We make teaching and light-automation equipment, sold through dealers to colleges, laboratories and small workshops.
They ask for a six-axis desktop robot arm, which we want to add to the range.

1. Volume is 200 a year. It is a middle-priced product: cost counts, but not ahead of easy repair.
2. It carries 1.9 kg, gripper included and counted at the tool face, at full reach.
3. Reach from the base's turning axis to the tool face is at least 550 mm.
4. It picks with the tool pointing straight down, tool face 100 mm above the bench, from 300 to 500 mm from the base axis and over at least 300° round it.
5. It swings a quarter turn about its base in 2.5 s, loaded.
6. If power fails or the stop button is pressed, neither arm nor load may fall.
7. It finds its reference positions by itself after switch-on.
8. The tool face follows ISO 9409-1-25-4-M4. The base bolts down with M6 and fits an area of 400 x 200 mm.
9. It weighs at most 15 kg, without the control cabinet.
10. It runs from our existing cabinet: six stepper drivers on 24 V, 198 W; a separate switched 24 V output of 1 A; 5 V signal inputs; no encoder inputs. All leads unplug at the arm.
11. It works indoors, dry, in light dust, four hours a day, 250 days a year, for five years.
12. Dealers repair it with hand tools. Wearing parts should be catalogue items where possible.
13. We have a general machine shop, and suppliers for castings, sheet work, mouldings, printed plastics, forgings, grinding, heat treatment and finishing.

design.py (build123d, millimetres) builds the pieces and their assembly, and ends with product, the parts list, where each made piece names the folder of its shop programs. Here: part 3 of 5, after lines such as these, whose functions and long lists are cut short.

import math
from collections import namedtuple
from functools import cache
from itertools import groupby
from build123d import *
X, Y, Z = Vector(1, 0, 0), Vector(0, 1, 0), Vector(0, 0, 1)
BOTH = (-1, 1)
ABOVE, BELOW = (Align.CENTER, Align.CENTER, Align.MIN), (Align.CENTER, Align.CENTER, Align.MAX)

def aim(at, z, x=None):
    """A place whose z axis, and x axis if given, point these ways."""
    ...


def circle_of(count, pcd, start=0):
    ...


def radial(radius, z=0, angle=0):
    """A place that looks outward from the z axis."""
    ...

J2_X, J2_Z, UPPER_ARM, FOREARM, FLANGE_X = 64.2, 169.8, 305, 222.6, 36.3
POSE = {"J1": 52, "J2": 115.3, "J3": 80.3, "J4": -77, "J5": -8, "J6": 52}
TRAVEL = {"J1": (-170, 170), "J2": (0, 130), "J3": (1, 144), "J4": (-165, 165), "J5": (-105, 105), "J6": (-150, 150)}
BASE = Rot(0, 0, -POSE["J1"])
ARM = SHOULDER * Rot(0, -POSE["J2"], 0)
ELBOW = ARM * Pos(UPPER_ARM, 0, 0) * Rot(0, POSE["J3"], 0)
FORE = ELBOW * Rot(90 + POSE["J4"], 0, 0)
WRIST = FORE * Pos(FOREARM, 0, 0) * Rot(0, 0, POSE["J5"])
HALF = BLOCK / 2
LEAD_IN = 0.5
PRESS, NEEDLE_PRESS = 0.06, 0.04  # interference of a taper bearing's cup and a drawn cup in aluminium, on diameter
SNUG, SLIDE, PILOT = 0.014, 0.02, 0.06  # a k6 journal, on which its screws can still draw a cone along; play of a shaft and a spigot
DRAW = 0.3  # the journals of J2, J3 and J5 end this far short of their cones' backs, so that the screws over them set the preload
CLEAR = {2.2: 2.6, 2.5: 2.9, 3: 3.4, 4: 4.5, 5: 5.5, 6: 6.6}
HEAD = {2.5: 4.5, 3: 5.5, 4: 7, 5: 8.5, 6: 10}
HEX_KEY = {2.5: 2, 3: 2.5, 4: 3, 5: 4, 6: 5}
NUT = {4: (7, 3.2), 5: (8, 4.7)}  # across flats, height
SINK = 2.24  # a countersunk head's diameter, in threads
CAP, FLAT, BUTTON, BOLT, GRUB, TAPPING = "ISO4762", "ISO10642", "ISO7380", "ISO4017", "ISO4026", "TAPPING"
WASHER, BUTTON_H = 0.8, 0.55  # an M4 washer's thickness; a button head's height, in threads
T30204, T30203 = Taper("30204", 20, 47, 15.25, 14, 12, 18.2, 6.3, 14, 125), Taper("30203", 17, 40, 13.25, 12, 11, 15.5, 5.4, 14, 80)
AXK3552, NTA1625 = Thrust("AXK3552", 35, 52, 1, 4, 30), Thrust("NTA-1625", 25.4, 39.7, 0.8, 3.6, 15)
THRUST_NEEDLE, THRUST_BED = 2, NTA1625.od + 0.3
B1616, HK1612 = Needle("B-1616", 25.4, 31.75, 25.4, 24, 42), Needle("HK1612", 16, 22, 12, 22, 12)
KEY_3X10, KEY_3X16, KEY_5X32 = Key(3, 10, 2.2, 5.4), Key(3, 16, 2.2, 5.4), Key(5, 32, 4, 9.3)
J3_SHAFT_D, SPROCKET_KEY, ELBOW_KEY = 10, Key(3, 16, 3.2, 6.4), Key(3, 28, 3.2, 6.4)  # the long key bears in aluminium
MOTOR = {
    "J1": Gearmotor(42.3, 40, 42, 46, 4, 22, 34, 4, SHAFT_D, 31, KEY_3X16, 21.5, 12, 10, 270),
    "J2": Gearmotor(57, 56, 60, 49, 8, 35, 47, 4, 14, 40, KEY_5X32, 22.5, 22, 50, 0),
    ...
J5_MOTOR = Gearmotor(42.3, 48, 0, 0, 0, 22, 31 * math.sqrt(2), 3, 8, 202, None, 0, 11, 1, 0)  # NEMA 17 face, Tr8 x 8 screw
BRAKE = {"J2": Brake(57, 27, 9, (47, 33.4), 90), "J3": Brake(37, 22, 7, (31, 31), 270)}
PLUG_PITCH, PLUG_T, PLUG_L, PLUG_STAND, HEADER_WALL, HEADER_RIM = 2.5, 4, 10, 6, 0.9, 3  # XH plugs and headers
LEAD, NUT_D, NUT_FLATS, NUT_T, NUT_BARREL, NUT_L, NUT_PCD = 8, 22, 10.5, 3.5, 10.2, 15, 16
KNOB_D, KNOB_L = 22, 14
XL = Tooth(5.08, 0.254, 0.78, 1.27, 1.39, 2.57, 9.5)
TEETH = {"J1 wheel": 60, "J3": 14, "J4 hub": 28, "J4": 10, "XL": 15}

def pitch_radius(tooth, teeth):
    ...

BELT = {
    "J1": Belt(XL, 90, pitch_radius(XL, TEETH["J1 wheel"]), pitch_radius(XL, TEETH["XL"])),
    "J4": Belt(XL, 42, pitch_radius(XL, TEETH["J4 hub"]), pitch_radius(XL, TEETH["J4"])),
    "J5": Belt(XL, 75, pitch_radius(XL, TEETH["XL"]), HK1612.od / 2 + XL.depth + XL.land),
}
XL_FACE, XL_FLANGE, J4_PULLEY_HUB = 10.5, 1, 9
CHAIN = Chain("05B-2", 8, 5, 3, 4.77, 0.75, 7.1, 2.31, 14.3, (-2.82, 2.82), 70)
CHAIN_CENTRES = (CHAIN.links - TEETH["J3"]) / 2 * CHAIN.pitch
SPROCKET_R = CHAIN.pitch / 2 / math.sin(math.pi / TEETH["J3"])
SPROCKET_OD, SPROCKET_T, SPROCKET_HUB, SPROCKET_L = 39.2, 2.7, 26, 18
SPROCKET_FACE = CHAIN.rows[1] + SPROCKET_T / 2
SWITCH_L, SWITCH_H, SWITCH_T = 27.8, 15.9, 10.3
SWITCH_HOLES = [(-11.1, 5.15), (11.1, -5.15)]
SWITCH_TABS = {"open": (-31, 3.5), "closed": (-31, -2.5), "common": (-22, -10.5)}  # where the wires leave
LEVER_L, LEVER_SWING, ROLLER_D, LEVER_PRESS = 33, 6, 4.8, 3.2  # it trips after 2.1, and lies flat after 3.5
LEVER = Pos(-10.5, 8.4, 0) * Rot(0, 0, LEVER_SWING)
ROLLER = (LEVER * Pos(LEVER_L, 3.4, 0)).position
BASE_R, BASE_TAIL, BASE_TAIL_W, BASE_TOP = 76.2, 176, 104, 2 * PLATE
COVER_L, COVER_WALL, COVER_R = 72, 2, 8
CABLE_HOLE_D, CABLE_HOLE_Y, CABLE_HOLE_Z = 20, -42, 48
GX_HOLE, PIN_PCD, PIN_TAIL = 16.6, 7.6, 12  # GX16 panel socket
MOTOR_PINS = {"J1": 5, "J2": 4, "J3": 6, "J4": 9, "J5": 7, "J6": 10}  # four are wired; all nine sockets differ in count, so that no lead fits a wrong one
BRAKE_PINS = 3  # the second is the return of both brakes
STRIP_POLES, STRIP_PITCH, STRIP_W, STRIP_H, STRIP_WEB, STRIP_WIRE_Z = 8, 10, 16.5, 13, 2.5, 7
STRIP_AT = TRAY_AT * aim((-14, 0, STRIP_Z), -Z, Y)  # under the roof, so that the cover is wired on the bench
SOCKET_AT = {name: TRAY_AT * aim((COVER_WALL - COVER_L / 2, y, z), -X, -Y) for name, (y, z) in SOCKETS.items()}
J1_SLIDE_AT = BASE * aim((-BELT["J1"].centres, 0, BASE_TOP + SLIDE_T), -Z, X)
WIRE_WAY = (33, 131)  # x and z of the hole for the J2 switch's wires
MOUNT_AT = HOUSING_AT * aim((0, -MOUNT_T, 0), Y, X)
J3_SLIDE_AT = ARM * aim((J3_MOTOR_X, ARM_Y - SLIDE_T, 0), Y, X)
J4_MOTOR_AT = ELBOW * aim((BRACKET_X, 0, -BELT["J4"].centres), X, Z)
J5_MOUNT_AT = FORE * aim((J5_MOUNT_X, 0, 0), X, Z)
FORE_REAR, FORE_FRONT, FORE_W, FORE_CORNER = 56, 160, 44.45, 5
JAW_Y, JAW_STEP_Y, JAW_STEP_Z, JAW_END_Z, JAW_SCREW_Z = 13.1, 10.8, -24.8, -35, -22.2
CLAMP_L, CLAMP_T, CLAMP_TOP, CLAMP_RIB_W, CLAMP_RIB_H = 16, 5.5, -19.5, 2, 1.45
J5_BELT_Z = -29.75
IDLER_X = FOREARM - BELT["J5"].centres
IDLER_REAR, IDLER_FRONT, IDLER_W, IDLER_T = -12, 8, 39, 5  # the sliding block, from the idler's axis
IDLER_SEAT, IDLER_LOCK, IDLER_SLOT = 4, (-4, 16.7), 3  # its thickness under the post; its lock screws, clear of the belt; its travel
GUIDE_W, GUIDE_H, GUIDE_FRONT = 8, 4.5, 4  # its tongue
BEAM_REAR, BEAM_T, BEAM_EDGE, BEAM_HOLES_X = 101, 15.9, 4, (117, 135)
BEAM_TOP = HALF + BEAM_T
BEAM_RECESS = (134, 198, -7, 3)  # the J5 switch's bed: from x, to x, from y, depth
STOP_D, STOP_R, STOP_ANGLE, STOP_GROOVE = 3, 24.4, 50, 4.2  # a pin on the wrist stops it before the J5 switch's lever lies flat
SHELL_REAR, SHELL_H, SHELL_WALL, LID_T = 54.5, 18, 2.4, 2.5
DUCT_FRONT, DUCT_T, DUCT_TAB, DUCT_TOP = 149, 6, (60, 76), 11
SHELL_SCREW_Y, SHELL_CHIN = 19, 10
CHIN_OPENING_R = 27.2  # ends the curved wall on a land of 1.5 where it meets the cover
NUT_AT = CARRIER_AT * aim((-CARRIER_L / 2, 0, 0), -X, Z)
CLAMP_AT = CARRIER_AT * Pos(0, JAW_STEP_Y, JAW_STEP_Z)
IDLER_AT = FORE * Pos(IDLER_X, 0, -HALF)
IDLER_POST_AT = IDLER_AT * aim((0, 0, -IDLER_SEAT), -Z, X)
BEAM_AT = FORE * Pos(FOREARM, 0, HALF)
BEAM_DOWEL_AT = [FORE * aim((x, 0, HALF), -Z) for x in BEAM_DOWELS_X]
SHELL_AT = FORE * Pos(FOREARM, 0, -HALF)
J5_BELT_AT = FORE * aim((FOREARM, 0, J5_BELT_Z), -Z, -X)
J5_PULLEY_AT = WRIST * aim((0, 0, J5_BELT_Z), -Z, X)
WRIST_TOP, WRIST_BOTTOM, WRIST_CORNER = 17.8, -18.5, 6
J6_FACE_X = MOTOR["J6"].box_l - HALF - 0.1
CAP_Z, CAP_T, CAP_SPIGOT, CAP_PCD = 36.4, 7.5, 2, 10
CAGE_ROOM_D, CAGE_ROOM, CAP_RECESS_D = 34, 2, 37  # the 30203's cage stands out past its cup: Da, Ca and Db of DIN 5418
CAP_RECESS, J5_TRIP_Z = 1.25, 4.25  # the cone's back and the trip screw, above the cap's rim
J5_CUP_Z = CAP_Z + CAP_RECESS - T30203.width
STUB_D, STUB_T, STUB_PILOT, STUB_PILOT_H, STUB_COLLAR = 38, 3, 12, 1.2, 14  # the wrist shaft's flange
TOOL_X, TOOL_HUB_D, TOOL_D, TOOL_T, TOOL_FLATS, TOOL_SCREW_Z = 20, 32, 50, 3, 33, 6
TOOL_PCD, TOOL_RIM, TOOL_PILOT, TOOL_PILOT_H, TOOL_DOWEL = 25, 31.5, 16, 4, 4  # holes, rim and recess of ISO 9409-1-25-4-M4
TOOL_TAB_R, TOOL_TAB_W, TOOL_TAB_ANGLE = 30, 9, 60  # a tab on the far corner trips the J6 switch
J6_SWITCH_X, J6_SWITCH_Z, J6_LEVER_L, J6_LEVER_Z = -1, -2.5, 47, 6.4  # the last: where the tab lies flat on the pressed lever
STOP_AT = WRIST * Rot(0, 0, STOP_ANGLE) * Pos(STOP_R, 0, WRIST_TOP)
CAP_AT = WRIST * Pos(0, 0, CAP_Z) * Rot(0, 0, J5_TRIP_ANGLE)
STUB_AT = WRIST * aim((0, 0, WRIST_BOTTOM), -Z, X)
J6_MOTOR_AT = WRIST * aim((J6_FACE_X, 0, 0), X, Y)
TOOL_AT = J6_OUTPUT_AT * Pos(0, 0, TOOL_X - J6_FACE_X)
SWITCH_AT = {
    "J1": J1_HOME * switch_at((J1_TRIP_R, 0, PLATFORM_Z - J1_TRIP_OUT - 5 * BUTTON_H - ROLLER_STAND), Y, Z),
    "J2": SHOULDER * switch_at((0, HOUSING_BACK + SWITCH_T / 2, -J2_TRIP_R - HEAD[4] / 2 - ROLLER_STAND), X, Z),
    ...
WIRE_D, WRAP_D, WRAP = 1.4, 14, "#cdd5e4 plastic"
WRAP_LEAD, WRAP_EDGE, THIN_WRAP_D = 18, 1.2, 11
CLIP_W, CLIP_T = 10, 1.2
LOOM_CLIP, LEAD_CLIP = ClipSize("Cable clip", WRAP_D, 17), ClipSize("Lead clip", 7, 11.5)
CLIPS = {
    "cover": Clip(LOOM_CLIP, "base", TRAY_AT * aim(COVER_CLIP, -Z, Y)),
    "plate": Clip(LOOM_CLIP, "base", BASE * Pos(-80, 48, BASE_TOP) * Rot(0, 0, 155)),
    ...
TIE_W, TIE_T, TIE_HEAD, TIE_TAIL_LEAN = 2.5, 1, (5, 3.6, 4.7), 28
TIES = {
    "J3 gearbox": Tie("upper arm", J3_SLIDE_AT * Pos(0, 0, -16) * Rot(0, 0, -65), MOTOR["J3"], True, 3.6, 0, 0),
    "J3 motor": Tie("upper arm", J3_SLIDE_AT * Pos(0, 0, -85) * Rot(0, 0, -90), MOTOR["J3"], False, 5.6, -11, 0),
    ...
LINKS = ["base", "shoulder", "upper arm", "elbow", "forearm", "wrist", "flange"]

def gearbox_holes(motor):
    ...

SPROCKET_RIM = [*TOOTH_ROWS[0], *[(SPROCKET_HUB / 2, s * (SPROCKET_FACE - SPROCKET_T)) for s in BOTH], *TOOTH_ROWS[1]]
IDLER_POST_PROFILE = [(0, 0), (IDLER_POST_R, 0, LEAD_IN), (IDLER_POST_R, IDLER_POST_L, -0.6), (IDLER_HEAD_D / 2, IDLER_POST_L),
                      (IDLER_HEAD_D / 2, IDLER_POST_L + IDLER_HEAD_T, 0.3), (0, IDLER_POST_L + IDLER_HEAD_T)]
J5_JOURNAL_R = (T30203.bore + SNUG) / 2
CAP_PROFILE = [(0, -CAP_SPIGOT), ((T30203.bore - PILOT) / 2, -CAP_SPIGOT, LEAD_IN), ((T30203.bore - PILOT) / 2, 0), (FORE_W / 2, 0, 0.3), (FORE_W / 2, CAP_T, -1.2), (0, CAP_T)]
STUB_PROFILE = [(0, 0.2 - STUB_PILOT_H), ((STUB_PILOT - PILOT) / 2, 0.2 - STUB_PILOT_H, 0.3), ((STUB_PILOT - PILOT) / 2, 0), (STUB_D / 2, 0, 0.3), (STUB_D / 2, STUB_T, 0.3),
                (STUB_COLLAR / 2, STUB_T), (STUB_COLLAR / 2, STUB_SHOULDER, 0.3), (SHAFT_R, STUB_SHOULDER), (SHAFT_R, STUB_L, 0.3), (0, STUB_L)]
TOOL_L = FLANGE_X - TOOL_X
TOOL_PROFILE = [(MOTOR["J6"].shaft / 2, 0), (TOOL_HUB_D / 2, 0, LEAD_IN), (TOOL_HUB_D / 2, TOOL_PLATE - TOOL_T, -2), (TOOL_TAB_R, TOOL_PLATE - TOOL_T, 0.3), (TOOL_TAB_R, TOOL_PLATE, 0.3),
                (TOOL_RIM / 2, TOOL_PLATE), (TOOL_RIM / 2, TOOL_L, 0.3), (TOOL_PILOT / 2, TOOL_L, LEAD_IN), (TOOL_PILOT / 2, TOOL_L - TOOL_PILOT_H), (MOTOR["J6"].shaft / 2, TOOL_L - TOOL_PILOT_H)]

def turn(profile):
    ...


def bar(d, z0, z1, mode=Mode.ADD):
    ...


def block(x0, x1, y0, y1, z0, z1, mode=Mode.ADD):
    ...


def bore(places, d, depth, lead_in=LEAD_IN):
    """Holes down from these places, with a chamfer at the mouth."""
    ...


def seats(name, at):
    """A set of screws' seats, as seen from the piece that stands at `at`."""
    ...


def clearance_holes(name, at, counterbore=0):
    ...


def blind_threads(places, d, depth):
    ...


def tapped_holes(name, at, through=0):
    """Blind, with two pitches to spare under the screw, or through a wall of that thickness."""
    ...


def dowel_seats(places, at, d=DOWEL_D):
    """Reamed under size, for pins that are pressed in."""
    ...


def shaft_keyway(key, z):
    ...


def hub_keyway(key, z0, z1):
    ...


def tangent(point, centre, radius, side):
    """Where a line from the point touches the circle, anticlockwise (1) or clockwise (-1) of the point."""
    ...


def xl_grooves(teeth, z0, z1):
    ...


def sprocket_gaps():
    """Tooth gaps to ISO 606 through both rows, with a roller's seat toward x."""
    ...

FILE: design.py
def make_belt_clamp():
    """Its ribs stand between the belt's teeth and press the belt on the carrier's jaw."""
    belt = BELT["J5"]
    first = belt.phase(J5_BELT_AT, J5_PULLEY_AT) + XL.pitch / 2
    lands = [(CLAMP_AT.inverse() * J5_BELT_AT * Pos(*belt.point(first + k * XL.pitch, 0))).position for k in range(belt.teeth)]
    with BuildPart() as clamp:
        block(-CLAMP_L / 2, CLAMP_L / 2, -CLAMP_T, 0, JAW_END_Z - JAW_STEP_Z, CLAMP_TOP - JAW_STEP_Z)
        with Locations(*[(round(p.X, 2), 0, 0) for p in lands if p.Y > 0 and abs(p.X) < (CLAMP_L - CLAMP_RIB_W) / 2]):
            block(-CLAMP_RIB_W / 2, CLAMP_RIB_W / 2, 0, CLAMP_RIB_H, JAW_END_Z - JAW_STEP_Z, -0.3)
        tapped_holes("Belt clamp screw", CLAMP_AT, through=CLAMP_T)
    return clamp.part


def make_idler_block():
    with BuildPart() as idler_block:
        with BuildSketch():
            with Locations(((IDLER_REAR + IDLER_FRONT) / 2, 0)):
                RectangleRounded(IDLER_FRONT - IDLER_REAR, IDLER_W, 2)
            with Locations(*[(p.position.X, p.position.Y) for p in seats("Idler lock screw", IDLER_AT)]):
                SlotCenterToCenter(IDLER_SLOT, CLEAR[3], mode=Mode.SUBTRACT)
        extrude(amount=-IDLER_T)
        block(IDLER_REAR, GUIDE_FRONT, 0.1 - GUIDE_W / 2, GUIDE_W / 2 - 0.1, 0, GUIDE_H)
        block(IDLER_REAR, IDLER_FRONT, -HK1612.od / 2 - 0.5, HK1612.od / 2 + 0.5, -IDLER_T, -IDLER_SEAT, Mode.SUBTRACT)
        tapped_holes("Idler post screw", IDLER_AT, through=IDLER_SEAT + GUIDE_H)
        tapped_holes("Idler tension screw", IDLER_AT, through=IDLER_LOCK[0] - IDLER_REAR)
    return idler_block.part


def make_idler_post():
    with BuildPart() as post:
        turn(IDLER_POST_PROFILE)
        clearance_holes("Idler post screw", IDLER_POST_AT)
    return post.part


def make_wrist_support():
    """The one cheek that carries the wrist: taper bearing above a shoulder, thrust set below it."""
    rear = BEAM_REAR - FOREARM
    bed_from, bed_to, bed_y, bed_depth = BEAM_RECESS
    stop = STOP_ANGLE + TRAVEL["J5"][1] - math.degrees((STOP_GROOVE - STOP_D) / 2 / STOP_R)
    with BuildPart() as support:
        with BuildSketch():
            Circle(FORE_W / 2)
            Rectangle(-rear, FORE_W, align=(Align.MAX, Align.CENTER))
        extrude(amount=BEAM_T)
        fillet(support.edges().filter_by(Axis.Y).sort_by(Axis.Z)[-1], BEAM_EDGE)
        with BuildSketch(Plane.XY.offset(BEAM_T)):
            with Locations(((bed_from + bed_to) / 2 - FOREARM, bed_y + FORE_W / 2)):
                RectangleRounded(bed_to - bed_from, FORE_W, 4.2)
        extrude(amount=-bed_depth, mode=Mode.SUBTRACT)
        bore([Pos(0, 0, BEAM_T)], NTA1625.bore + 1.1, BEAM_T, 0)
        bore([Pos(0, 0, BEAM_T)], CAGE_ROOM_D, BEAM_TOP - J5_CUP_Z + CAGE_ROOM, 0)
        bore([Pos(0, 0, BEAM_T)], T30203.od - PRESS, BEAM_TOP - J5_CUP_Z)
        bore([aim((0, 0, 0), -Z)], THRUST_BED, WRIST_TOP + NTA1625.width - HALF, 0.3)
        with BuildSketch():  # the stop pin's groove, open to the side
            with BuildLine(mode=Mode.PRIVATE):
                track = CenterArc((0, 0), STOP_R, 90, stop - 90)
            SlotArc(track, STOP_GROOVE)
        extrude(amount=STOP_GROOVE, dir=Z, mode=Mode.SUBTRACT)
        dowel_seats(BEAM_DOWEL_AT, BEAM_AT)
        blind_threads([aim((x - FOREARM, -FORE_W / 2, BEAM_T / 2), -Y) for x in BEAM_HOLES_X], 4, 6)  # for a tool's valve or cable clip
        clearance_holes("Wrist support screw", BEAM_AT, counterbore=BEAM_T)
        tapped_holes("J5 switch screw", BEAM_AT)
    return support.part


def duct_outline(wall):
    """The L-shaped duct on the forearm's side, for a tool's leads; with a wall, the way through it, which runs out at its front and its top."""
    rear, front, low = SHELL_REAR - FOREARM + wall, DUCT_FRONT - FOREARM + 2 * wall, -SHELL_H - (0 if wall else LID_T)
    tab_rear, tab_front, top = DUCT_TAB[0] - FOREARM + wall, DUCT_TAB[1] - FOREARM - wall, HALF + DUCT_TOP + 2 * wall
    with BuildSketch(Plane.XZ.offset(FORE_W / 2), mode=Mode.PRIVATE) as duct:
        Polygon((rear, low), (front, low), (front, -wall), (tab_front, -wall), (tab_front, top), (tab_rear, top), (tab_rear, -wall), (rear, -4 - wall), align=None)
        fillet([v for v in duct.vertices() if v.Y > low + 1], 4 - wall)
    return duct.sketch


def chin(wall):
    """Rounds the forearm shell under its nose, and runs out toward its sides; with a wall, the room in it."""
    radius = FORE_W / 2 + SHELL_CHIN + 0.2 - wall
    with BuildPart(mode=Mode.PRIVATE) as bowl:
        with BuildSketch(Plane.XY.offset(wall - SHELL_H - LID_T - 0.05)):
            with Locations((-SHELL_CHIN - FOREARM / 2, 0)):
                SlotCenterToCenter(FOREARM, 2 * radius)
        extrude(amount=SHELL_H + LID_T + 1)
        fillet(bowl.edges().group_by(Axis.Z)[0], SHELL_CHIN - wall)
        if wall:
            with Locations((-SHELL_CHIN, 0)):
                bar(2 * CHIN_OPENING_R, -SHELL_H - LID_T, 0)
    return bowl.part


@cache
def forearm_skin():
    """The outside of the white spacer and cover together."""
    with BuildPart(mode=Mode.PRIVATE) as skin:
        with BuildSketch() as plan:
            Circle(FORE_W / 2)
            Rectangle(FOREARM - SHELL_REAR, FORE_W, align=(Align.MAX, Align.CENTER))
            fillet(plan.vertices().group_by(Axis.X)[0].sort_by(Axis.Y)[-1], FORE_CORNER)
        extrude(amount=-SHELL_H - LID_T)
        add(chin(0), mode=Mode.INTERSECT)
        with BuildPart() as duct:
            extrude(duct_outline(0), amount=DUCT_T, dir=-Y)
            fillet(duct.faces().sort_by(Axis.Y)[0].edges(), 3)
    return skin.part


def make_forearm_spacer():
    rear = SHELL_REAR - FOREARM
    with BuildPart() as spacer:
        add(forearm_skin())
        split(bisect_by=Plane.XY.offset(-SHELL_H), keep=Keep.TOP)
        with BuildPart(mode=Mode.SUBTRACT):
            with BuildSketch() as room:
                Circle(FORE_W / 2 - SHELL_WALL)
                Rectangle(-rear - SHELL_WALL, FORE_W - 2 * SHELL_WALL, align=(Align.MAX, Align.CENTER))
                fillet(room.vertices().group_by(Axis.X)[0], FORE_CORNER - SHELL_WALL)
                with Locations((IDLER_X - IDLER_SLOT / 2 - FOREARM, 0)):  # for the belt, with the idler drawn right back
                    Circle(BELT["J5"].r2 + XL.back + 0.3)
            extrude(amount=-SHELL_H)
            add(chin(SHELL_WALL), mode=Mode.INTERSECT)
        extrude(duct_outline(2), amount=DUCT_T - 1.7, dir=-Y, mode=Mode.SUBTRACT)
        with BuildSketch(Plane.XZ.offset(FORE_W / 2)):  # the wires' window, round the duct's rear corner
            with Locations((rear, -11)):
                RectangleRounded(14, 10, 2.5)
        extrude(amount=DUCT_T, mode=Mode.SUBTRACT)
        with Locations(*seats("Forearm cover screw", SHELL_AT)):
            bar(6, -LID_T, -LID_T - SHELL_H)
        with Locations(*seats("Forearm lid screw", SHELL_AT)):
            bar(5.5, -LID_T, -LID_T - 9)
            bar(1.7, -LID_T, -LID_T - 9, Mode.SUBTRACT)
        clearance_holes("Forearm cover screw", SHELL_AT)
    return spacer.part


def make_forearm_cover():
    with BuildPart() as cover:
        add(forearm_skin())
        split(bisect_by=Plane.XY.offset(-SHELL_H), keep=Keep.BOTTOM)
        clearance_holes("Forearm cover screw", SHELL_AT)
        clearance_holes("Forearm lid screw", SHELL_AT)
    return cover.part


# ---------------------------------------------------------------- wrist and J6


def make_j6_housing():
    with BuildPart() as housing:
        block(-HALF, HALF, -FORE_W / 2, FORE_W / 2, WRIST_BOTTOM, WRIST_TOP)
        fillet(housing.edges().filter_by(Axis.Z).group_by(Axis.X)[-1], WRIST_CORNER / 2)
        bar(NTA1625.bore - 0.1, WRIST_TOP, WRIST_TOP + NTA1625.width + 1)
        bar(2 * J5_JOURNAL_R, WRIST_TOP, CAP_Z - CAP_SPIGOT - DRAW)
        chamfer(housing.edges().group_by(Axis.Z)[-1], 0.3)
        bore([aim((-HALF, 0, 0), -X)], MOTOR["J6"].box_d + 0.2, HALF + J6_FACE_X)
        bore([aim((HALF, 0, 0), X)], MOTOR["J6"].pilot + PILOT, HALF - J6_FACE_X, 0)
        bore([aim((0, 0, WRIST_BOTTOM), -Z)], STUB_PILOT, STUB_PILOT_H, 0.3)
        dowel_seats([STOP_AT], WRIST, STOP_D)
        clearance_holes("J6 gearbox screw", WRIST)
        tapped_holes("Cap screw", WRIST)
        tapped_holes("Wrist shaft screw", WRIST)
        tapped_holes("J6 switch screw", WRIST, through=10)
    return housing.part


def make_bearing_cap():
    with BuildPart() as cap:
        turn(CAP_PROFILE)
        with BuildSketch():  # the cone's seat, inside a rim that shields the bearing
            Circle(CAP_RECESS_D / 2)
            Circle((T30203.bore - PILOT) / 2, mode=Mode.SUBTRACT)
        extrude(amount=CAP_RECESS, mode=Mode.SUBTRACT)
        clearance_holes("Cap screw", CAP_AT)
        tapped_holes("J5 trip screw", CAP_AT)
    return cap.part


def make_wrist_shaft():
    with BuildPart() as shaft:
        turn(STUB_PROFILE)
        shaft_keyway(KEY_3X10, WRIST_BOTTOM - J5_BELT_Z)
        clearance_holes("Wrist shaft screw", STUB_AT)
    return shaft.part


def make_tool_flange():
    face, root = Pos(0, 0, TOOL_L), Rot(0, 0, TOOL_TAB_ANGLE) * Pos(TOOL_D / 2, -J6_LEVER_Z - TOOL_TAB_W / 2)
    with BuildPart() as flange:
        turn(TOOL_PROFILE)
        with BuildSketch() as plan:
            Circle(TOOL_D / 2)
            Rectangle(2 * TOOL_D, TOOL_FLATS, mode=Mode.INTERSECT)
            with Locations(root):
                Rectangle(TOOL_D / 2, TOOL_TAB_W)
            fillet(plan.vertices().sort_by_distance(root.position)[:2], 1.1)
        extrude(amount=TOOL_L, mode=Mode.INTERSECT)
        blind_threads([face * p for p in circle_of(4, TOOL_PCD, 45)], 4, 7)
        bore([face * Pos(-TOOL_PCD / 2, 0, 0)], TOOL_DOWEL, 6, 0.3)
        tapped_holes("Flange screw", TOOL_AT, through=TOOL_HUB_D / 2 - 1)
    return flange.part


# ---------------------------------------------------------------- bought parts


def prism(sides, across, z0, z1, mode=Mode.ADD):
    with BuildSketch(Plane.XY.offset(z0), mode=Mode.PRIVATE) as section:
        RegularPolygon(across / 2, sides, major_radius=False)
    extrude(section.sketch, amount=z1 - z0, mode=mode)


@cache
def make_screw(standard, d, length):
    with BuildPart() as screw:
        bar(d, -length, 0)
        chamfer(screw.edges().group_by(Axis.Z)[0], 0.12 * d)
        if standard == CAP:
            bar(HEAD[d], 0, d)
            chamfer(screw.edges().group_by(Axis.Z)[-1], 0.08 * d)
            prism(6, HEX_KEY[d], 0.45 * d, d, Mode.SUBTRACT)
        elif standard == FLAT:
            Cone(d / 2, SINK * d / 2, (SINK - 1) * d / 2, align=BELOW)
            prism(6, 0.65 * d, -0.44 * d, 0, Mode.SUBTRACT)
        elif standard == BOLT:
            prism(6, HEAD[d], 0, 2 * d / 3)
        elif standard == GRUB:
            prism(6, d / 2, -0.45 * d, 0, Mode.SUBTRACT)
        else:
            height = (BUTTON_H if standard == BUTTON else 0.8) * d
            bar(1.9 * d, 0, height)
            fillet(screw.edges().group_by(Axis.Z)[-1], 0.45 * d)
            prism(6, 0.65 * d, 0.2 * d, height, Mode.SUBTRACT)
    return screw.part


def make_nut(d):
    across, height = NUT[d]
    with BuildPart() as nut:
        prism(6, across, 0, height)
        bar(d, 0, height, Mode.SUBTRACT)
    return nut.part


def make_washer(bore_d, od, thickness):
    with BuildPart() as washer:
        bar(od, 0, thickness)
        bar(bore_d, 0, thickness, Mode.SUBTRACT)
    return washer.part


def make_key(key):
    with BuildPart() as parallel_key:
        with BuildSketch():
            SlotOverall(key.length, key.w)
        extrude(amount=key.w)
    return parallel_key.part


def raceway(bearing, z):
    """Radius of a taper bearing's outer raceway, z above the cup's back."""
    return bearing.race + z * math.tan(math.radians(13))


def make_taper_cup(bearing):
    with BuildPart() as cup:
        turn([(raceway(bearing, 0), 0), (bearing.od / 2, 0, 1), (bearing.od / 2, bearing.cup), (raceway(bearing, bearing.cup), bearing.cup)])
    return cup.part


def make_taper_cone(bearing):
    """The inner ring with its rollers; its back lies at z = width."""
    roller, lean = bearing.roller, math.radians(13)
    low, high, mid = bearing.width - bearing.cone + 0.5, 0.82 * bearing.width, 0.46 * bearing.width
    under = roller / math.cos(lean) - 0.1
    with BuildPart() as cone:
        turn([(bearing.bore / 2, low), (raceway(bearing, low) - under, low), (raceway(bearing, high) - under, high), (raceway(bearing, high) - 0.7 * under, high),
              (raceway(bearing, high) - 0.7 * under, bearing.width), (bearing.bore / 2, bearing.width, 1)])
        with PolarLocations(raceway(bearing, mid) - roller / 2 / math.cos(lean) - 0.03, bearing.rollers):
            with Locations(Pos(0, 0, mid) * Rot(0, 13, 0)):
                Cylinder(roller / 2, 0.6 * bearing.width)
    return cone.part


def make_needle_cup(bearing):
    with BuildPart() as cup:
        bar(bearing.od, 0, bearing.width)
        fillet(cup.edges().filter_by(GeomType.CIRCLE), 0.8)
        bar(bearing.od - 2, 1, bearing.width - 1, Mode.SUBTRACT)
        bar(bearing.bore + 0.8, 0, bearing.width, Mode.SUBTRACT)
    return cup.part


def make_needles(bearing):
    needle = (bearing.od - 2 - bearing.bore) / 2
    with BuildPart() as needles:
        bar(bearing.bore + 1.5 * needle, 1.1, bearing.width - 1.1)
        bar(bearing.bore + 0.6 * needle, 0, bearing.width, Mode.SUBTRACT)
        with PolarLocations((bearing.bore + needle) / 2, bearing.needles):
            bar(needle - 0.02, 1.7, bearing.width - 1.7)
    return needles.part


def make_pin(d, length):
    with BuildPart() as pin:
        bar(d, 0, length)
        chamfer(pin.edges().filter_by(GeomType.CIRCLE), 0.3)
    return pin.part


def plug_body(count, play=0, mode=Mode.ADD):
    """Hangs under z = 0, with its row of contacts along y; a rib on one side keys it."""
    Box(PLUG_T + play, count * PLUG_PITCH + 0.7 + play, PLUG_L, align=BELOW, mode=mode)
    with Locations((PLUG_T / 2, 0)):
        Box(2 * HEADER_WALL + play, 1.5 + play, PLUG_L, align=BELOW, mode=mode)


def header(at, count):
    """The shrouded pins on a motor or brake, for the plug whose back lies at this place."""
    with Locations(at):
        with Locations((0, 0, -PLUG_STAND)):
            Box(PLUG_T + 2 * HEADER_WALL, (count + 1) * PLUG_PITCH, PLUG_L - PLUG_STAND + 1, align=BELOW)
        plug_body(count, 0.1, Mode.SUBTRACT)
        with GridLocations(0, PLUG_PITCH, 1, count):
            bar(0.8, -PLUG_L, -PLUG_STAND)


def make_plug(count):
    with BuildPart() as plug:
        plug_body(count)
        Box(PLUG_T + 2 * HEADER_WALL, (count + 1) * PLUG_PITCH, 1, align=BELOW)
        with GridLocations(0, PLUG_PITCH, 1, count):  # spring contacts grip the pins
            bar(0.8 - SLIDE, -PLUG_L, 1 - PLUG_STAND, Mode.SUBTRACT)
    return plug.part


def frame_block(side, corner, z0, z1, notch=0):
    """A length of a stepper's square body, with chamfered corners or with notches for the flange screws."""
    with BuildSketch(Plane.XY.offset(z0), mode=Mode.PRIVATE) as section:
        Rectangle(side, side)
        if notch:
            with GridLocations(side, side, 2, 2):
                RectangleRounded(2 * notch, 2 * notch, notch / 2, mode=Mode.SUBTRACT)
            fillet([v for v in section.vertices() if max(abs(v.X), abs(v.Y)) > side / 2 - 0.01], corner)
        else:
            chamfer(section.vertices(), corner)
    extrude(section.sketch, amount=z1 - z0)


def laminations(motor):
    """The side and the corner chamfer of a small stepper's stator."""
    return motor.frame - 0.4, (0.16 if motor.frame > 40 else 0.1) * motor.frame


def rotor_shaft(motor):
    return 6.35 if motor.frame > 50 else 5


def lead_out(motor):
    """The back of the plug on the rear end cap."""
    return Rot(0, 0, motor.leads) * aim((motor.frame / 2 + HEADER_RIM + PLUG_STAND, 0, 3.5 - motor.box_l - motor.flange - motor.length), X, Z)


def make_motor(motor):
    """End caps and laminated stator, bored for the rotor."""
    front, side = -motor.box_l - motor.flange, motor.frame
    rear, cap = front - motor.length, round(motor.length / 5)
    with BuildPart() as stator:
        if side > 50:
            frame_block(side, 2, front - 5, front)
            frame_block(side - 0.8, 1.5, rear + cap, front - 5, notch=9.5)
            frame_block(side, 1.5, rear, rear + cap + 3, notch=9.5)
        else:
            frame_block(side, 0.095 * side, front - cap, front)
            frame_block(*laminations(motor), rear + cap, front - cap)
            frame_block(side, 0.095 * side, rear, rear + cap)
            with GridLocations(0.735 * side, 0.735 * side, 2, 2):  # sunk heads of the case screws
                bar(0.14 * side, rear, rear + 2, Mode.SUBTRACT)
                bar(0.12 * side, rear + 0.6, rear + 2)
            if motor.tail:  # tapped for an encoder
                bore([aim((0, s * 9.5, rear), -Z) for s in BOTH], 2.5, 3, 0)
        header(lead_out(motor), 4)
        bar(0.6 * side, rear + 5, front - 5, Mode.SUBTRACT)
        bar(rotor_shaft(motor) + 0.06, rear, front, Mode.SUBTRACT)
        bar(rotor_shaft(motor) + 4, rear, rear + 1.5, Mode.SUBTRACT)
        if not motor.box_l:
            bar(motor.pilot, 0, 2)
            bar(motor.shaft + 0.06, -5, 2, Mode.SUBTRACT)
            bore(circle_of(4, motor.pcd, 45), motor.screw, 5, 0)
    return stator.part


def make_rotor(motor):
    """Magnet rotor with its rear shaft, and the sun pinion or the lead screw."""
    front = -motor.box_l - motor.flange
    rear = front - motor.length
    with BuildPart() as rotor:
        bar(0.6 * motor.frame - 0.5, rear + 5.1, front - 5.1)
        bar(rotor_shaft(motor), rear - motor.tail if motor.tail else rear + 1, front - 5.1)
        if motor.box_l:
            bar(rotor_shaft(motor), front - 5.1, -0.55 * motor.box_l)
        else:
            bar(motor.shaft, front - 5.1, motor.shaft_l)
            chamfer(rotor.edges().group_by(Axis.Z)[-1], 0.8)
    return rotor.part


def make_gearbox(motor):
    """Barrel with the ring gear, and the square flange for the motor."""
    rear, side = -motor.box_l - motor.flange, max(motor.frame, motor.box_d)
    with BuildPart() as gearbox:
        bar(motor.box_d, -motor.box_l, 0)
        chamfer(gearbox.edges().group_by(Axis.Z)[-1], LEAD_IN)
        for z in (-0.25 * motor.box_l, -0.68 * motor.box_l):  # seams between the stages
            with Locations((0, 0, z)):
                Torus(motor.box_d / 2, 0.3, mode=Mode.SUBTRACT)
        frame_block(side, 3 if side > 50 else 0.095 * side, rear, -motor.box_l)
        bar(motor.pilot, 0, 2)
        bar(0.8 * motor.box_d, -motor.box_l, -0.3 * motor.box_l, Mode.SUBTRACT)
        bar(motor.shaft + 0.06, rear, 2, Mode.SUBTRACT)
        bore(gearbox_holes(motor), motor.screw, 2 * motor.screw, 0)
        if side < 30:  # screws through the barrel hold the NEMA 11 flange
            with Locations(*[radial(motor.box_d / 2, 4 - motor.box_l, a) for a in (90, 270)]):
                bar(HEAD[2.5], -1, 0.8)
                bar(HEX_KEY[2.5], 0.1, 0.8, Mode.SUBTRACT)
        elif 40 < side < 50:  # NEMA 17 flange screws in their scallops, and a hole for the key that clamps the pinion
            with Locations(*[p * Pos(0, 0, -motor.box_l) for p in gearbox_holes(J5_MOTOR)]):
                bar(7, 0, 9, Mode.SUBTRACT)
                bar(HEAD[3], 0, 3)
                bar(HEX_KEY[3], 1.5, 3, Mode.SUBTRACT)
            bore([radial(side / 2, rear + 6, 90)], 7, 4, 0)
        elif side > 50:  # NEMA 23 flange screws
            with Locations(*[p * aim((0, 0, rear - 5), -Z) for p in GridLocations(47.14, 47.14, 2, 2).locations]):
                bar(HEAD[4], 0, 4)
                bar(HEX_KEY[4], 2, 4, Mode.SUBTRACT)
    return gearbox.part


def make_output(motor):
    """Planet carrier with its planets, and the keyed or flatted shaft."""
    room, sun = 0.8 * motor.box_d, rotor_shaft(motor)
    with BuildPart() as output:
        bar(motor.shaft, -0.4 * motor.box_l, motor.shaft_l)
        chamfer(output.edges().group_by(Axis.Z)[-1], LEAD_IN)
        bar(room - 1, -0.5 * motor.box_l, -0.3 * motor.box_l - 0.1)
        with PolarLocations((room + sun) / 4, 3):
            bar((room - sun) / 2 - 0.4, 0.1 - motor.box_l, -0.5 * motor.box_l)
        if motor.key:
            shaft_keyway(motor.key, motor.key_z)
        else:
            block(motor.shaft / 2 - 0.5, motor.shaft, -motor.shaft, motor.shaft, 5, motor.shaft_l, Mode.SUBTRACT)
    return output.part


def brake_at(joint, motor_at):
    motor = MOTOR[joint]
    return motor_at * aim((0, 0, -motor.box_l - motor.flange - motor.length), -Z, X)


def brake_lead_out(joint):
    brake = BRAKE[joint]
    return Rot(0, 0, -brake.leads) * aim((brake.d / 2 + 0.2 + PLUG_STAND, 0, brake.length - 7), X, Z)

def make_brake(joint):
    """Mounting plate, three pillars, armature and coil body; springs clamp the disc when the coil is dead."""
    motor, brake = MOTOR[joint], BRAKE[joint]
    with BuildPart() as body:
        if motor.frame > 50:
            frame_block(motor.frame - 1.5, 1.5, 0, 2.5, notch=7)
        else:
            frame_block(motor.frame - 2, 3, 0, 2.5)
        with GridLocations(*brake.screws, 2, 2):
            bar(HEAD[3], 2.5, 5.5)
            bar(HEX_KEY[3], 4, 5.5, Mode.SUBTRACT)
        with PolarLocations(brake.d / 2 - 3, 3, start_angle=60):
            bar(5, 2.5, 10)
        bar(brake.d - 0.6, 6, 8)
        bar(brake.d, 8.3, brake.length)
        chamfer(body.edges().group_by(Axis.Z)[-1], 0.6)
        bore([Pos(0, 0, brake.length)], brake.bore, brake.length, 0.6)
        header(brake_lead_out(joint), 2)
    return body.part


def make_brake_disc(joint):
    with BuildPart() as disc:
        bar(BRAKE[joint].d - 13, 2.55, 5.95)
        bar(rotor_shaft(MOTOR[joint]), 0, 6, Mode.SUBTRACT)
    return disc.part


def make_knob():
    with BuildPart() as knob:
        bar(KNOB_D, -KNOB_L, 0)
        chamfer(knob.edges().group_by(Axis.Z)[0], 0.8)
        with PolarLocations(KNOB_D / 2 + 1.2, 10):
            bar(4, -KNOB_L, -3, Mode.SUBTRACT)
        bar(KNOB_D + 2, -2, 0)
        bar(KNOB_D - 7, -KNOB_L, 0.6 - KNOB_L, Mode.SUBTRACT)
        bar(rotor_shaft(J5_MOTOR) - 0.04, -J5_MOTOR.tail, 0, Mode.SUBTRACT)
    return knob.part


def make_lead_nut():
    with BuildPart() as nut:
        bar(NUT_D, 0, NUT_T)
        Box(NUT_FLATS, 2 * NUT_D, NUT_T, align=ABOVE, mode=Mode.INTERSECT)
        bar(NUT_BARREL, NUT_T + 1.5 - NUT_L, NUT_T + 1.5)
        bar(J5_MOTOR.shaft + 0.1, -NUT_L, NUT_L, Mode.SUBTRACT)
        clearance_holes("Nut screw", NUT_AT)
    return nut.part


def make_xl_pulley(teeth, bore_d, hub=0):
    """Flanged, and centred on its belt; keyed, or with a hub for two set screws."""
    od, end = 2 * (pitch_radius(XL, teeth) - XL.land), XL_FACE / 2 + XL_FLANGE
    with BuildPart() as pulley:
        bar(od, -XL_FACE / 2, XL_FACE / 2)
        xl_grooves(teeth, -XL_FACE / 2, XL_FACE / 2)
        for s in BOTH:
            bar(od + 5, s * XL_FACE / 2, s * end)
        if hub:
            bar(15, -end - hub, -end)
            bore([radial(7.5, -end - hub / 2, a) for a in (0, 90)], 3, 6, 0)
        else:
            hub_keyway(KEY_3X16, -end, end)
            bore([radial(od / 2)], 4, od / 2, 0)
        bore([aim((0, 0, -end - hub), -Z)], bore_d, 2 * end + hub)
    return pulley.part


def make_sprocket():
    """The elbow's: centred on its chain, with the hub toward z and the keyway toward x."""
    face, end = -SPROCKET_FACE, SPROCKET_L - SPROCKET_FACE
    with BuildPart() as sprocket:
        turn([(J3_SHAFT_D / 2, face, LEAD_IN), *SPROCKET_RIM, (SPROCKET_HUB / 2, SPROCKET_FACE), (SPROCKET_HUB / 2, end, LEAD_IN), (J3_SHAFT_D / 2, end, LEAD_IN)])
        sprocket_gaps()
        hub_keyway(SPROCKET_KEY, face, SPROCKET_L)
        bore([radial(SPROCKET_HUB / 2, SPROCKET_L / 2)], 4, SPROCKET_HUB / 2, 0)
    return sprocket.part


def chain_pin(s):
    """Where the pin lies that is s pitches along the loop, which runs from over the origin to the other sprocket, along x, and back."""
    back, s = divmod(s, CHAIN.links / 2)
    far, wrapped = Vector(CHAIN_CENTRES, 0), s - CHAIN_CENTRES / CHAIN.pitch
    point = Vector(s * CHAIN.pitch, SPROCKET_R) if wrapped < 0 else far + Vector(0, SPROCKET_R).rotate(Axis.Z, -wrapped * 360 / TEETH["J3"])
    return far - point if back else point


def make_chain():
    """Plates, pins and rollers as one body, with the rollers in the sprockets' seats."""
    first = (270 - POSE["J3"]) * TEETH["J3"] / 360 % 1
    points = [chain_pin(first + k) for k in range(CHAIN.links)]
    links = [aim((a + b) / 2, Z, b - a) for a, b in zip(points, points[1:] + points)]
    inner_plates = [row + s * (CHAIN.inner + CHAIN.outer) / 4 for row in CHAIN.rows for s in BOTH]
    outer_plates = [0, *[2 * row for row in CHAIN.rows]]
    with BuildPart() as chain:
        for places, middles, thickness in ((links[::2], inner_plates, (CHAIN.outer - CHAIN.inner) / 2), (links[1::2], outer_plates, CHAIN.plate)):
            with BuildSketch(*[Plane.XY.offset(z - thickness / 2) for z in middles]):
                with Locations(*places):
                    SlotCenterToCenter(CHAIN.pitch, CHAIN.height)
            extrude(amount=thickness)
        with Locations(*points):
            Cylinder(CHAIN.pin / 2, CHAIN.width)
            with Locations(*[row * Z for row in CHAIN.rows]):
                Cylinder(CHAIN.roller / 2, CHAIN.inner)
    return chain.part


def make_belt(belt, at, wheel_at):
    tooth, first, wrap = belt.tooth, belt.phase(at, wheel_at), belt.r2 * (math.pi - 2 * belt.slope)
    pitch = (2 * belt.run + wrap + belt.r1 * (math.pi + 2 * belt.slope)) / belt.teeth
    shape = [(-tooth.root / 2, 0), (-tooth.tip / 2, tooth.depth), (tooth.tip / 2, tooth.depth), (tooth.root / 2, 0), (pitch / 2, 0)]
    a, b, c, d = [belt.point(s, tooth.back) for s in (0, belt.run, belt.run + wrap, 2 * belt.run + wrap)]
    with BuildPart() as loop:
        with BuildSketch():
            with BuildLine():
                Line(a, b)
                ThreePointArc(b, (belt.centres + belt.r2 + tooth.back, 0), c)
                Line(c, d)
                ThreePointArc(d, (-belt.r1 - tooth.back, 0), a)
            make_face()
            Polygon(*[belt.point(first + k * pitch + s, -tooth.land - h) for k in range(belt.teeth) for s, h in shape][::-1], align=None, mode=Mode.SUBTRACT)
        extrude(amount=tooth.width / 2, both=True)
    return loop.part


def make_switch():
    with BuildPart() as switch:
        with BuildSketch():
            RectangleRounded(SWITCH_L, SWITCH_H, 2.5)
            with Locations(*SWITCH_HOLES):
                Circle(1.55, mode=Mode.SUBTRACT)
        extrude(amount=SWITCH_T / 2, both=True)
        with Locations(LEVER.position):  # ears for the lever's pin
            for s in BOTH:
                block(-1.5, 1.5, -1, 1.3, s * 2.3, s * SWITCH_T / 2)
            bar(1.5, -4, 4, Mode.SUBTRACT)
    return switch.part


def make_switch_terminals():
    """Three tabs with their push-on receptacles."""
    with BuildPart() as terminals:
        for x, y in SWITCH_TABS.values():
            block(x + 7, x + 15.5, y - 1, y + 1, -3.2, 3.2)
            block(x + 15.5, x + 17.1, y - 0.25, y + 0.25, -2.4, 2.4)
            with Locations(aim((x, y, 0), X)):
                bar(3, 0, 7)
        x, y = SWITCH_TABS["common"]
        block(x + 16.6, x + 17.1, y, -SWITCH_H / 2, -2.4, 2.4)
    return terminals.part


def make_switch_lever():
    with BuildPart() as lever:
        with Locations(LEVER):
            bar(1.4, -3.9, 3.9)
            block(0, LEVER_L + 1.5, -0.45, 0.05, -2.2, 2.2)
            for s in BOTH:
                block(LEVER_L - 1.5, LEVER_L + 1.5, -0.45, 4.4, s * 2, s * 2.5)
        with Locations(ROLLER):
            bar(ROLLER_D, -2, 2)
    return lever.part


def make_plain_lever():
    with BuildPart() as lever:
        with Locations(LEVER):
            bar(1.4, -3.9, 3.9)
            block(0, J6_LEVER_L, -0.45, 0.05, -2.2, 2.2)
    return lever.part


@cache
def make_clip(size):
    """Lies on z = 0, with its loop along y."""
    rise = size.d / 2 + CLIP_T
    with BuildPart() as clip:
        with BuildSketch(Plane.XZ):
            Rectangle(size.reach + CLIP_W / 2, 2 * CLIP_T, align=(Align.MIN, Align.MIN))
            with Locations((0, rise)):
                Circle(rise)
                Circle(size.d / 2, mode=Mode.SUBTRACT)
        extrude(amount=CLIP_W / 2, both=True)
        fillet(clip.edges().filter_by(Axis.Z).group_by(Axis.X)[-1], 0.4 * CLIP_W)
        bore([Pos(size.reach, 0, 2 * CLIP_T)], CLEAR[4], 2 * CLIP_T, 0)
    return clip.part


def tied_bundle(tie):
    """The middle of the wires under a tie."""
    return Vector(((tie.motor.box_d if tie.on_barrel else laminations(tie.motor)[0]) + tie.bundle) / 2, tie.aside)


def make_tie(tie):
    """Drawn tight round a stator or a gearbox's barrel, and the wires that lie along it."""
    side, corner = laminations(tie.motor)
    with BuildSketch(mode=Mode.PRIVATE) as held:
        if tie.on_barrel:
            Circle(tie.motor.box_d / 2)
        else:
            Rectangle(side, side)
            chamfer(held.vertices(), corner)
        centre, radius = tied_bundle(tie), tie.bundle / 2
        if tie.on_barrel:
            lean = math.degrees(math.acos((tie.motor.box_d / 2 - radius) / centre.X))
            runs = [(out * tie.motor.box_d / 2, centre + out * radius) for out in (X.rotate(Axis.Z, s * lean) for s in BOTH)]
        else:
            runs = [(foot, Vector(tangent(foot, tuple(centre), radius, -s))) for s in BOTH for foot in [Vector(side / 2, s * (side / 2 - corner))]]
        Polygon(*runs[0], *runs[1][::-1], align=None)
        with Locations(centre):
            Circle(radius)
    foot, crest = runs[1]
    with BuildPart() as strap:
        with BuildSketch():
            add(held.sketch)
            offset(amount=TIE_T)
            add(held.sketch, mode=Mode.SUBTRACT)
        extrude(amount=TIE_W / 2, both=True)
        with Locations(aim((foot + crest) / 2, Z, crest - foot)):
            Box(*TIE_HEAD, align=(Align.CENTER, Align.MIN, Align.CENTER))
            if tie.tail:
                with Locations(Pos(0, 2 * TIE_T, 0) * Rot(0, -TIE_TAIL_LEAN, 0)):
                    Box(tie.tail, TIE_T, TIE_W, align=(Align.MAX, Align.MIN, Align.CENTER))
    return strap.part


def make_socket(count):
    """GX16 panel socket; its flange lies behind the panel, under z = 0."""
    with BuildPart() as socket:
        bar(16, -7.5, 11.5)
        bar(19, -2.5, 0)
        bar(13.2, 1, 11.5, Mode.SUBTRACT)
        block(-1, 1, 5.6, 7, 1, 11.5)  # the plug's key
        with PolarLocations(PIN_PCD / 2, count, start_angle=90 + 180 / count):
            bar(1.5, -PIN_TAIL, 9.5)
    return socket.part


def make_socket_nut():
    with BuildPart() as nut:
        prism(6, 18, COVER_WALL, COVER_WALL + 2)
        bar(16, 0, 10, Mode.SUBTRACT)
    return nut.part


def make_terminal_strip():
    with BuildPart() as strip:
        Box((STRIP_POLES - 1) * STRIP_PITCH, 6, STRIP_WEB, align=ABOVE)
        with GridLocations(STRIP_PITCH, 0, STRIP_POLES, 1):
            Box(5.2, STRIP_W, STRIP_H - 2, align=ABOVE)
            with Locations(*[aim((0, s * STRIP_W / 2, STRIP_WIRE_Z), s * Y) for s in BOTH]):
                bar(3, -3, 0, Mode.SUBTRACT)
            with GridLocations(0, 8.4, 1, 2):
                bar(5, 0, STRIP_H)
                bar(3.6, STRIP_H - 2, STRIP_H, Mode.SUBTRACT)
        clearance_holes("Strip screw", STRIP_AT)
    return strip.part


# ---------------------------------------------------------------- wiring

FRAMES = dict(zip(LINKS, (BASE, Location(), ARM, ELBOW, FORE, WRIST)))
BLACK, GREEN, RED, BLUE, ORANGE = [f"{colour} plastic" for colour in ("#18181a", "#138a7c", "#c8281e", "#1650c8", "#f09a18")]
PHASES, PAIR = (BLACK, GREEN, RED, BLUE), (BLUE, GREEN)
MOTOR_AT = dict(zip(POSE, (J1_SLIDE_AT, MOUNT_AT, J3_SLIDE_AT, J4_MOTOR_AT, J5_MOUNT_AT, J6_MOTOR_AT)))
PLUG_AT = {joint: at * lead_out(MOTOR.get(joint, J5_MOTOR)) for joint, at in MOTOR_AT.items()}
BRAKE_PLUG_AT = {joint: brake_at(joint, MOTOR_AT[joint]) * brake_lead_out(joint) for joint in BRAKE}


def on(link, *points):
    return [(link, (FRAMES[link] * Pos(point)).position) for point in points]


def headings(route):
    """The way that the route runs at each of its points."""
    legs = [b - a for (_, a), (_, b) in zip(route, route[1:])]
    return [v.normalized() for v in (legs[0], *(a / a.length ** 2 + b / b.length ** 2 for a, b in zip(legs, legs[1:])), legs[-1])]


def cable(d, finish, route, first=0, last=None):
    return {"d": d, "finish": finish, "through": [[link, point, heading] for (link, point), heading in zip(route, headings(route))][first:last]}


def beside(route, offsets):
    """A way beside the route, given a radius and an angle at each of its points."""
    up, shifted = Z, []
    for (link, point), heading, (radius, angle) in zip(route, headings(route), offsets):
        up = (up - heading * up.dot(heading)).normalized()
        shifted.append((link, point + up.rotate(Axis((0, 0, 0), heading), angle) * radius))
    return shifted


def lane(number):
    """One wire's radius and angle in a bundle."""
    return 0.64 * WIRE_D * math.sqrt(number + 0.5), 137.5 * number


def wrap(route, first, last=None, d=WRAP_D):
    """Spiral wrap on a stretch of route."""
    tube = cable(d, WRAP, route, first, last)
    edges = []
    for link, stretch in groupby(tube["through"], key=lambda row: row[0]):
        _, points, ways = zip(*stretch)
        if len(points) > 1:
            path = Spline(*points, tangents=ways)
            steps = range(round(6 * path.length / WRAP_LEAD) + 1)
            edges.append(cable(WRAP_EDGE, WRAP, beside([(link, path @ (k / steps[-1])) for k in steps], [((d - WRAP_EDGE / 4) / 2, 60 * k) for k in steps])))
    return [tube, *edges]


def terminal(link, at):
    """A wire's last stretch, straight into its terminal."""
    return [(link, (at * Pos(0, 0, z)).position) for z in (2, 0)]


def pins(socket, count):
    return [terminal("base", SOCKET_AT[socket] * p * aim((0, 0, -PIN_TAIL), -Z)) for p in circle_of(count, PIN_PCD, 90 + 180 / count)]


def poles(side):
    return [terminal("base", STRIP_AT * aim(((k - (STRIP_POLES - 1) / 2) * STRIP_PITCH, side * STRIP_W / 2, STRIP_WIRE_Z), side * Y)) for k in range(STRIP_POLES)]


def bow(pole, aside):
    """The crest of a half turn that a wire makes as it leaves a pole of the terminal strip."""
    (link, outer), (_, inner) = pole
    return [(link, outer + aside + (outer - inner).normalized() * aside.length)]


def drop(pole):
    """A wire's last stretch, from below and round into a pole."""
    return [("base", pole[0][1] - 14 * Z)] + bow(pole, -6 * Z) + pole


def leads(link, at, count):
    return [terminal(link, at * Pos(0, (k - (count - 1) / 2) * PLUG_PITCH, 0)) for k in range(count)]


def tabs(number):
    return [terminal(LINKS[number - 1], SWITCH_AT[f"J{number}"] * aim(Vector(SWITCH_TABS[tab]), -X)) for tab in ("common", "closed")]


def in_clip(name):
    size, link, at = CLIPS[name]
    return [(link, (at * Pos(0, s * 0.7 * CLIP_W, size.d / 2 + CLIP_T)).position) for s in BOTH]


def in_tie(name):
    tie = TIES[name]
    return [(tie.link, (tie.at * Pos(tied_bundle(tie) + s * TIE_W * Z)).position) for s in BOTH]


def from_cover(y, z):
    return on("base", (-BASE_TAIL, CABLE_HOLE_Y + y, CABLE_HOLE_Z + z))


# Sockets, terminal strip and first clip are all on the base cover, so it is wired on the bench; the looms are then clipped to the arm and plugged in.
# Nothing slides in the cover's hole and no plug or tab is pulled: each joint is crossed by a free loop, with a clip or tie at both its ends.
#   joint    from           to               length   needed, drawn taut round the links at the worst end of travel
#   J1       cover          platform         360      280
#   J1       cover          housing          350      295
#   J2       housing        J3 motor         230      185
#   J2       housing        J3 gearbox       235      205
#   J3       arm head       elbow            170      150
#   J4       J4 motor       J5 motor         170      140
#   J5       forearm front  J6 motor         165      125
# The arm's main loom takes two joints in each loop, which is long enough to bend freely on 3.5 diameters or more:
#   J1, J2   plate          arm foot         745
#   J3, J4   arm head       forearm rear     445
# What is clipped to the shoulder passes inside or over the J1 motor, and what is clipped to the elbow passes beside the J3 switch.
RUNS = {
    "trunk": on("base", (-213, -20, 46), (-208, -37, 47)) + in_clip("cover"),
    "base": from_cover(2, 4) + on("base", (-152, -39, 56), (-125, -34, 59), (-104, -16, 58), (-92, 14, 43)),
    "J1 motor": on("base", (-98, 40, 51), (-110, 55, 76), (-118, 56, 101), (-126, 44, 116)),
    "J1 switch": on("base", (-82, 44, 50), (-67, 66, 59), (-52, 77, 60), (-43, 73, 59)),
    "J1 loop": (in_clip("plate")[::-1]
                + on("base", (-72, 94, 27), (-94, 125, 14), (-117, 158, 9), (-114, 198, 8), (-84, 226, 8), (-44, 227, 8), (-13, 201, 8), (6, 165, 8), (36, 136, 8),
                     (69, 113, 13), (92, 93, 40), (93, 83, 80))),
    "J2 loop": on("shoulder", (123, -19, 121), (125, -13, 162)) + on("upper arm", (6, -1, -59), (42, 17, -50), (80, 31, -41)),
    "upper arm": in_clip("arm foot") + in_clip("arm head"),
    "J3 loop": (on("upper arm", (220, 36, -38), (241, 32, -33)) + on("elbow", (-16, 28, -60), (-24, 29, -46), (5, 28, -35)) + in_clip("elbow")[::-1]
                + on("elbow", (47, 27, -41), (42, 26, -49), (33, 23, -48))),
    "J4 switch": on("elbow", (31, 12, -40), (33, -10, -38), (40, -21, -39), (42, -29, -33)),
    "J4 gearbox": on("elbow", (14, 22, -52), (-6, 18, -56)) + in_tie("J4 motor"),
    "J4 motor": on("elbow", (-37, 22, -59), (-47, 31, -58), (-54, 31, -57)),
    "J4 loop": (on("elbow", (-44, 19, -49), (-60, 10, -39), (-66, -14, -37), (-55, -32, -37), (-37, -28, -38), (-33, -9, -34))
                + on("forearm", (-50, -3, -28)) + in_tie("J5 motor")[::-1]),
    "J5 motor": on("forearm", (-79, 7, -25), (-78, 22, -21), (-77, 25, -2), (-76, 23, 21), (-76, 8, 30), (-81, 1, 36.5)),
    "arch": (on("upper arm", (218, 49, -39), (238, 79, -44), (236, 114, -56), (215, 137, -76), (203, 150, -107), (211, 156, -143), (232, 148, -172))
             + on("forearm", (175, 108, -103), (174, 88, -72), (158, 63, -49), (130, 41, -39)) + in_clip("forearm rear")[::-1]),
    "J5 switch": on("forearm", (76, 29, -4), (74, 27, 16), (74, 16, 27), (83, 5, 32), (103, 2, 41), (124, 0, 40)),
    "J5 loop": (on("forearm", (79, 29, -2), (91, 28, 12), (112, 27, 13)) + in_clip("forearm front")[::-1]
                + on("forearm", (166, 39, 16), (176, 61, 18), (170, 78, 11), (157, 78, -2), (151, 61, -9), (158, 41, -7)) + in_tie("J6 motor")
                + on("wrist", (-29, 22, -6), (-35, 23, -13), (-49, 20, -11), (-52, 0, -7))),
    "J6 motor": on("wrist", (-51, -24, 12), (-49, -29, 14), (-45, -34, 9)),  # turns into its plug from the side, to swing clear of the lead screw's tip
    "J6 switch": on("wrist", (-50, -17, -10), (-43, -26, -11)),
    "shoulder": (from_cover(-5, -2.5) + on("base", (-163, -54, 43), (-120, -81, 43), (-80, -113, 54), (-46, -137, 62), (-17, -153, 64), (14, -153, 70), (30, -137, 83), (23, -97, 100))
                 + on("shoulder", (-45, -46, 106)) + in_clip("platform")[::-1]
                 + on("shoulder", (-3, -25, 113), (1, -42, 119), (0, -63, 117), (23, -90, 100), (55, -82, 82), (72, -66, 92)) + in_clip("support")[::-1]
                 + on("shoulder", (85, -63, 136), (98, -69, 139), (98, -86, 147))),
    "J2 motor": on("shoulder", (105, -103, 157), (112, -116, 167)),
    "J2 brake": on("shoulder", (94, -113, 141), (72, -133, 134), (50, -147, 128), (51, -152, 119), (61, -147, 122)),  # led along the motor, over the J1 motor's shaft
    "housing": (from_cover(3, -5) + on("base", (-158, -40, 40), (-118, -50, 42), (-89, -82, 62), (-70, -114, 80), (-39, -133, 88), (-7, -124, 92), (2, -97, 99))
                + on("shoulder", (-61, -40, 103), (-48, -18, 105)) + in_clip("housing")[::-1]),
    "J2 switch": on("shoulder", (-8, 3, 144), (-10, -12, 135), (-3, -16, 123), (20, -13, 128), *[(WIRE_WAY[0], y, WIRE_WAY[1]) for y in (-3, 4, 34, 41)],
                    (24, 45, 131), (4, 44, 130), (-4, 45, 121)),
    "J3 drive": (on("shoulder", (-6, -8, 161), (-13, -40, 176), (-21, -70, 187)) + on("upper arm", (67, -99, 71), (84, -103, 53), (83, -84, 37)) + in_tie("J3 motor")
                 + on("upper arm", (70, -34, 30), (74, -40, 38))),
    "J3 motor": on("upper arm", (80, -49, 39)),
    "J3 brake": on("upper arm", (76, -56, 42), (80, -68, 35)),
    "J3 switch loop": (on("shoulder", (-23, -12, 172), (-33, -50, 190)) + on("upper arm", (95, -65, 55), (104, -26, 29)) + in_tie("J3 gearbox")
                       + on("upper arm", (98, 34, 18), (106, 34, 0), (107, 34, -22), (112, 36, -35))),
    "J3 switch": on("upper arm", (192, 40, -31), (198, 43, -19)),
}


def along(*runs):
    return [point for run in runs for point in RUNS[run]]


TO_ARM = ["base", "J1 loop", "J2 loop", "upper arm"]
SWITCHED = [(drop(pole), pin) for pole, pin in zip(poles(1)[1:], pins("signals", 8))]
# Each row: the wires' colours, where they start, their runs after the trunk, where they end.
CIRCUITS = [
    (PHASES, pins("J4", MOTOR_PINS["J4"]), [*TO_ARM, "J3 loop", "J4 gearbox", "J4 motor"], leads("elbow", PLUG_AT["J4"], 4)),
    (PHASES, pins("J5", MOTOR_PINS["J5"]), [*TO_ARM, "J3 loop", "J4 gearbox", "J4 loop", "J5 motor"], leads("forearm", PLUG_AT["J5"], 4)),
    (PAIR, SWITCHED[3], [*TO_ARM, "J3 loop", "J4 switch"], tabs(4)),
    (PHASES, pins("J6", MOTOR_PINS["J6"]), [*TO_ARM, "arch", "J5 loop", "J6 motor"], leads("wrist", PLUG_AT["J6"], 4)),
    (PAIR[::-1], SWITCHED[5], [*TO_ARM, "arch", "J5 loop", "J6 switch"], tabs(6)),
    (PAIR, SWITCHED[4], [*TO_ARM, "arch", "J5 switch"], tabs(5)),
    (PHASES, pins("J1", MOTOR_PINS["J1"]), ["base", "J1 motor"], leads("base", PLUG_AT["J1"], 4)),
    (PAIR, SWITCHED[0], ["base", "J1 switch"], tabs(1)),
    (PHASES, pins("J2", MOTOR_PINS["J2"]), ["shoulder", "J2 motor"], leads("shoulder", PLUG_AT["J2"], 4)),
    ((ORANGE, ORANGE), pins("brakes", BRAKE_PINS)[:2], ["shoulder", "J2 brake"], leads("shoulder", BRAKE_PLUG_AT["J2"], 2)),
    (PHASES, pins("J3", MOTOR_PINS["J3"]), ["housing", "J3 drive", "J3 motor"], leads("upper arm", PLUG_AT["J3"], 4)),
    ((ORANGE, ORANGE), pins("brakes", BRAKE_PINS)[1:], ["housing", "J3 drive", "J3 brake"], leads("upper arm", BRAKE_PLUG_AT["J3"], 2)),
    (PAIR, SWITCHED[1], ["housing", "J2 switch"], tabs(2)),
    ((RED, BLACK), SWITCHED[2], ["housing", "J3 switch loop", "upper arm", "J3 switch"], tabs(3)),
]
Lead = namedtuple("Lead", "colour start runs end")
WIRES = [Lead(colour, start, ["trunk", *runs], end) for colours, starts, runs, ends in CIRCUITS for colour, start, end in zip(colours, starts, ends)]


def laid(number):
    """A wire from end to end; in each run it takes the next free lane."""
    colour, start, runs, end = WIRES[number]
    lanes = [lane(sum(run in other.runs for other in WIRES[:number])) for run in runs for _ in RUNS[run]]
    return cable(WIRE_D, colour, start[::-1] + beside(along(*runs), lanes) + end)


CABLES = [
    *[laid(number) for number in range(len(WIRES))],
    *[cable(WIRE_D, colour, pin[::-1] + drop(pole)) for colour, pin, pole in zip((RED, BLACK), pins("power", 2), (poles(1)[0], poles(1)[-1]))],
    *[cable(WIRE_D, RED, a[::-1] + bow(a, (b[0][1] - a[0][1]) / 2) + b) for a, b in zip(poles(-1), poles(-1)[1:-1])],
    cable(WIRE_D, BLACK, poles(-1)[-1][::-1] + bow(poles(-1)[-1], -4.5 * Z) + on("base", (-236, 35, 69.5), (-222, 22, 62)) + pins("signals", 8)[6]),
    cable(WRAP_D, WRAP, in_clip("cover")),
    *wrap(along(*TO_ARM, "arch"), 1),
    *wrap(RUNS["J1 motor"], 0, d=THIN_WRAP_D),
    *wrap(RUNS["shoulder"], 1, 12),
    *wrap(RUNS["shoulder"], 14, 18, THIN_WRAP_D),
    *wrap(along("housing", "J3 drive"), 1, -7),
    *wrap(along("upper arm", "J3 loop"), 3, 6, THIN_WRAP_D),
    # Braided sleeves guard the small loops, and fill the small clips so that these grip
    cable(LEAD_CLIP.d, BLACK, in_clip("support")),
    cable(LEAD_CLIP.d, BLACK, along("upper arm", "J3 loop"), 5, -3),
    cable(TIES["J5 motor"].bundle, BLACK, along("J4 gearbox", "J4 loop"), 3, 7),
    cable(LEAD_CLIP.d, BLACK, RUNS["J5 loop"], 2, -6),
]

# ---------------------------------------------------------------- lists for the product

ALUMINIUM = ["Base spacer", "Base plate", "Cover tray", "Switch post", "Turret housing", "J1 spindle", "J1 wheel", "Motor slide", "Platform", "J2 housing",
             "Tension ring", "J2 motor mount", "J2 motor support", "Upper arm", "J3 bearing cup", "J3 spindle", "J3 retainer", "J4 housing", "J4 motor block", "J4 hub",
             "J5 motor mount", "Forearm housing", "Belt carrier", "Belt clamp", "Idler block", "Wrist support", "J6 housing", "Bearing cap", "Tool flange", "J3 drive block", "J3 drive cap"]
PRINTED = ["Base cover", "Arm spacer", "Arm cover", "Forearm spacer", "Forearm cover"]
MOTOR_NAME = {
    "J1": "NEMA 17 dual-shaft stepper motor 24 V 1.68 A 0.39 Nm with planetary gearbox 10:1",
    "J2": "NEMA 23 stepper motor 24 V 2.8 A 1.24 Nm with planetary gearbox 50:1 and spring brake 24 V 1.5 Nm",
    "J3": "NEMA 17 stepper motor 24 V 1.68 A 0.39 Nm with planetary gearbox 50:1 and spring brake 24 V 0.4 Nm",
    "J4": "NEMA 11 stepper motor 24 V 0.67 A 0.14 Nm with planetary gearbox 14:1",
    "J5": "NEMA 17 lead screw stepper motor 24 V 1.68 A 0.44 Nm, Tr8 x 8, 202 long",
    "J6": "NEMA 14 stepper motor 24 V 1 A 0.125 Nm with planetary gearbox 19:1",
}
MOTOR_GRAMS = {"J1": (225, 65, 190, 130), "J2": (540, 170, 620, 430, 330, 25), "J3": (225, 65, 230, 160, 115, 10), "J4": (150, 40, 65, 45), "J6": (105, 30, 85, 55)}
MOTOR_PARTS = {"motor": "#1c1c1e paint", "rotor": "bright steel", "gearbox": "aluminium", "output": "bright steel", "brake": "nickel", "brake disc": "blackened steel"}
DRIVES = {"J1": (10, 14, 60), "J2": (25, 40, 45), "J3": (12, 17, 45), "J4": (2.5, 4, 70), "J5": (2, 2.3, 90), "J6": (1.5, 1.9, 120)}  # rated, peak N m; degrees a second


def copies(name, *numbers):
    return [f"{name}-{n}" for n in numbers]


def ones(*names):
    return [f"{name}-1" for name in names]
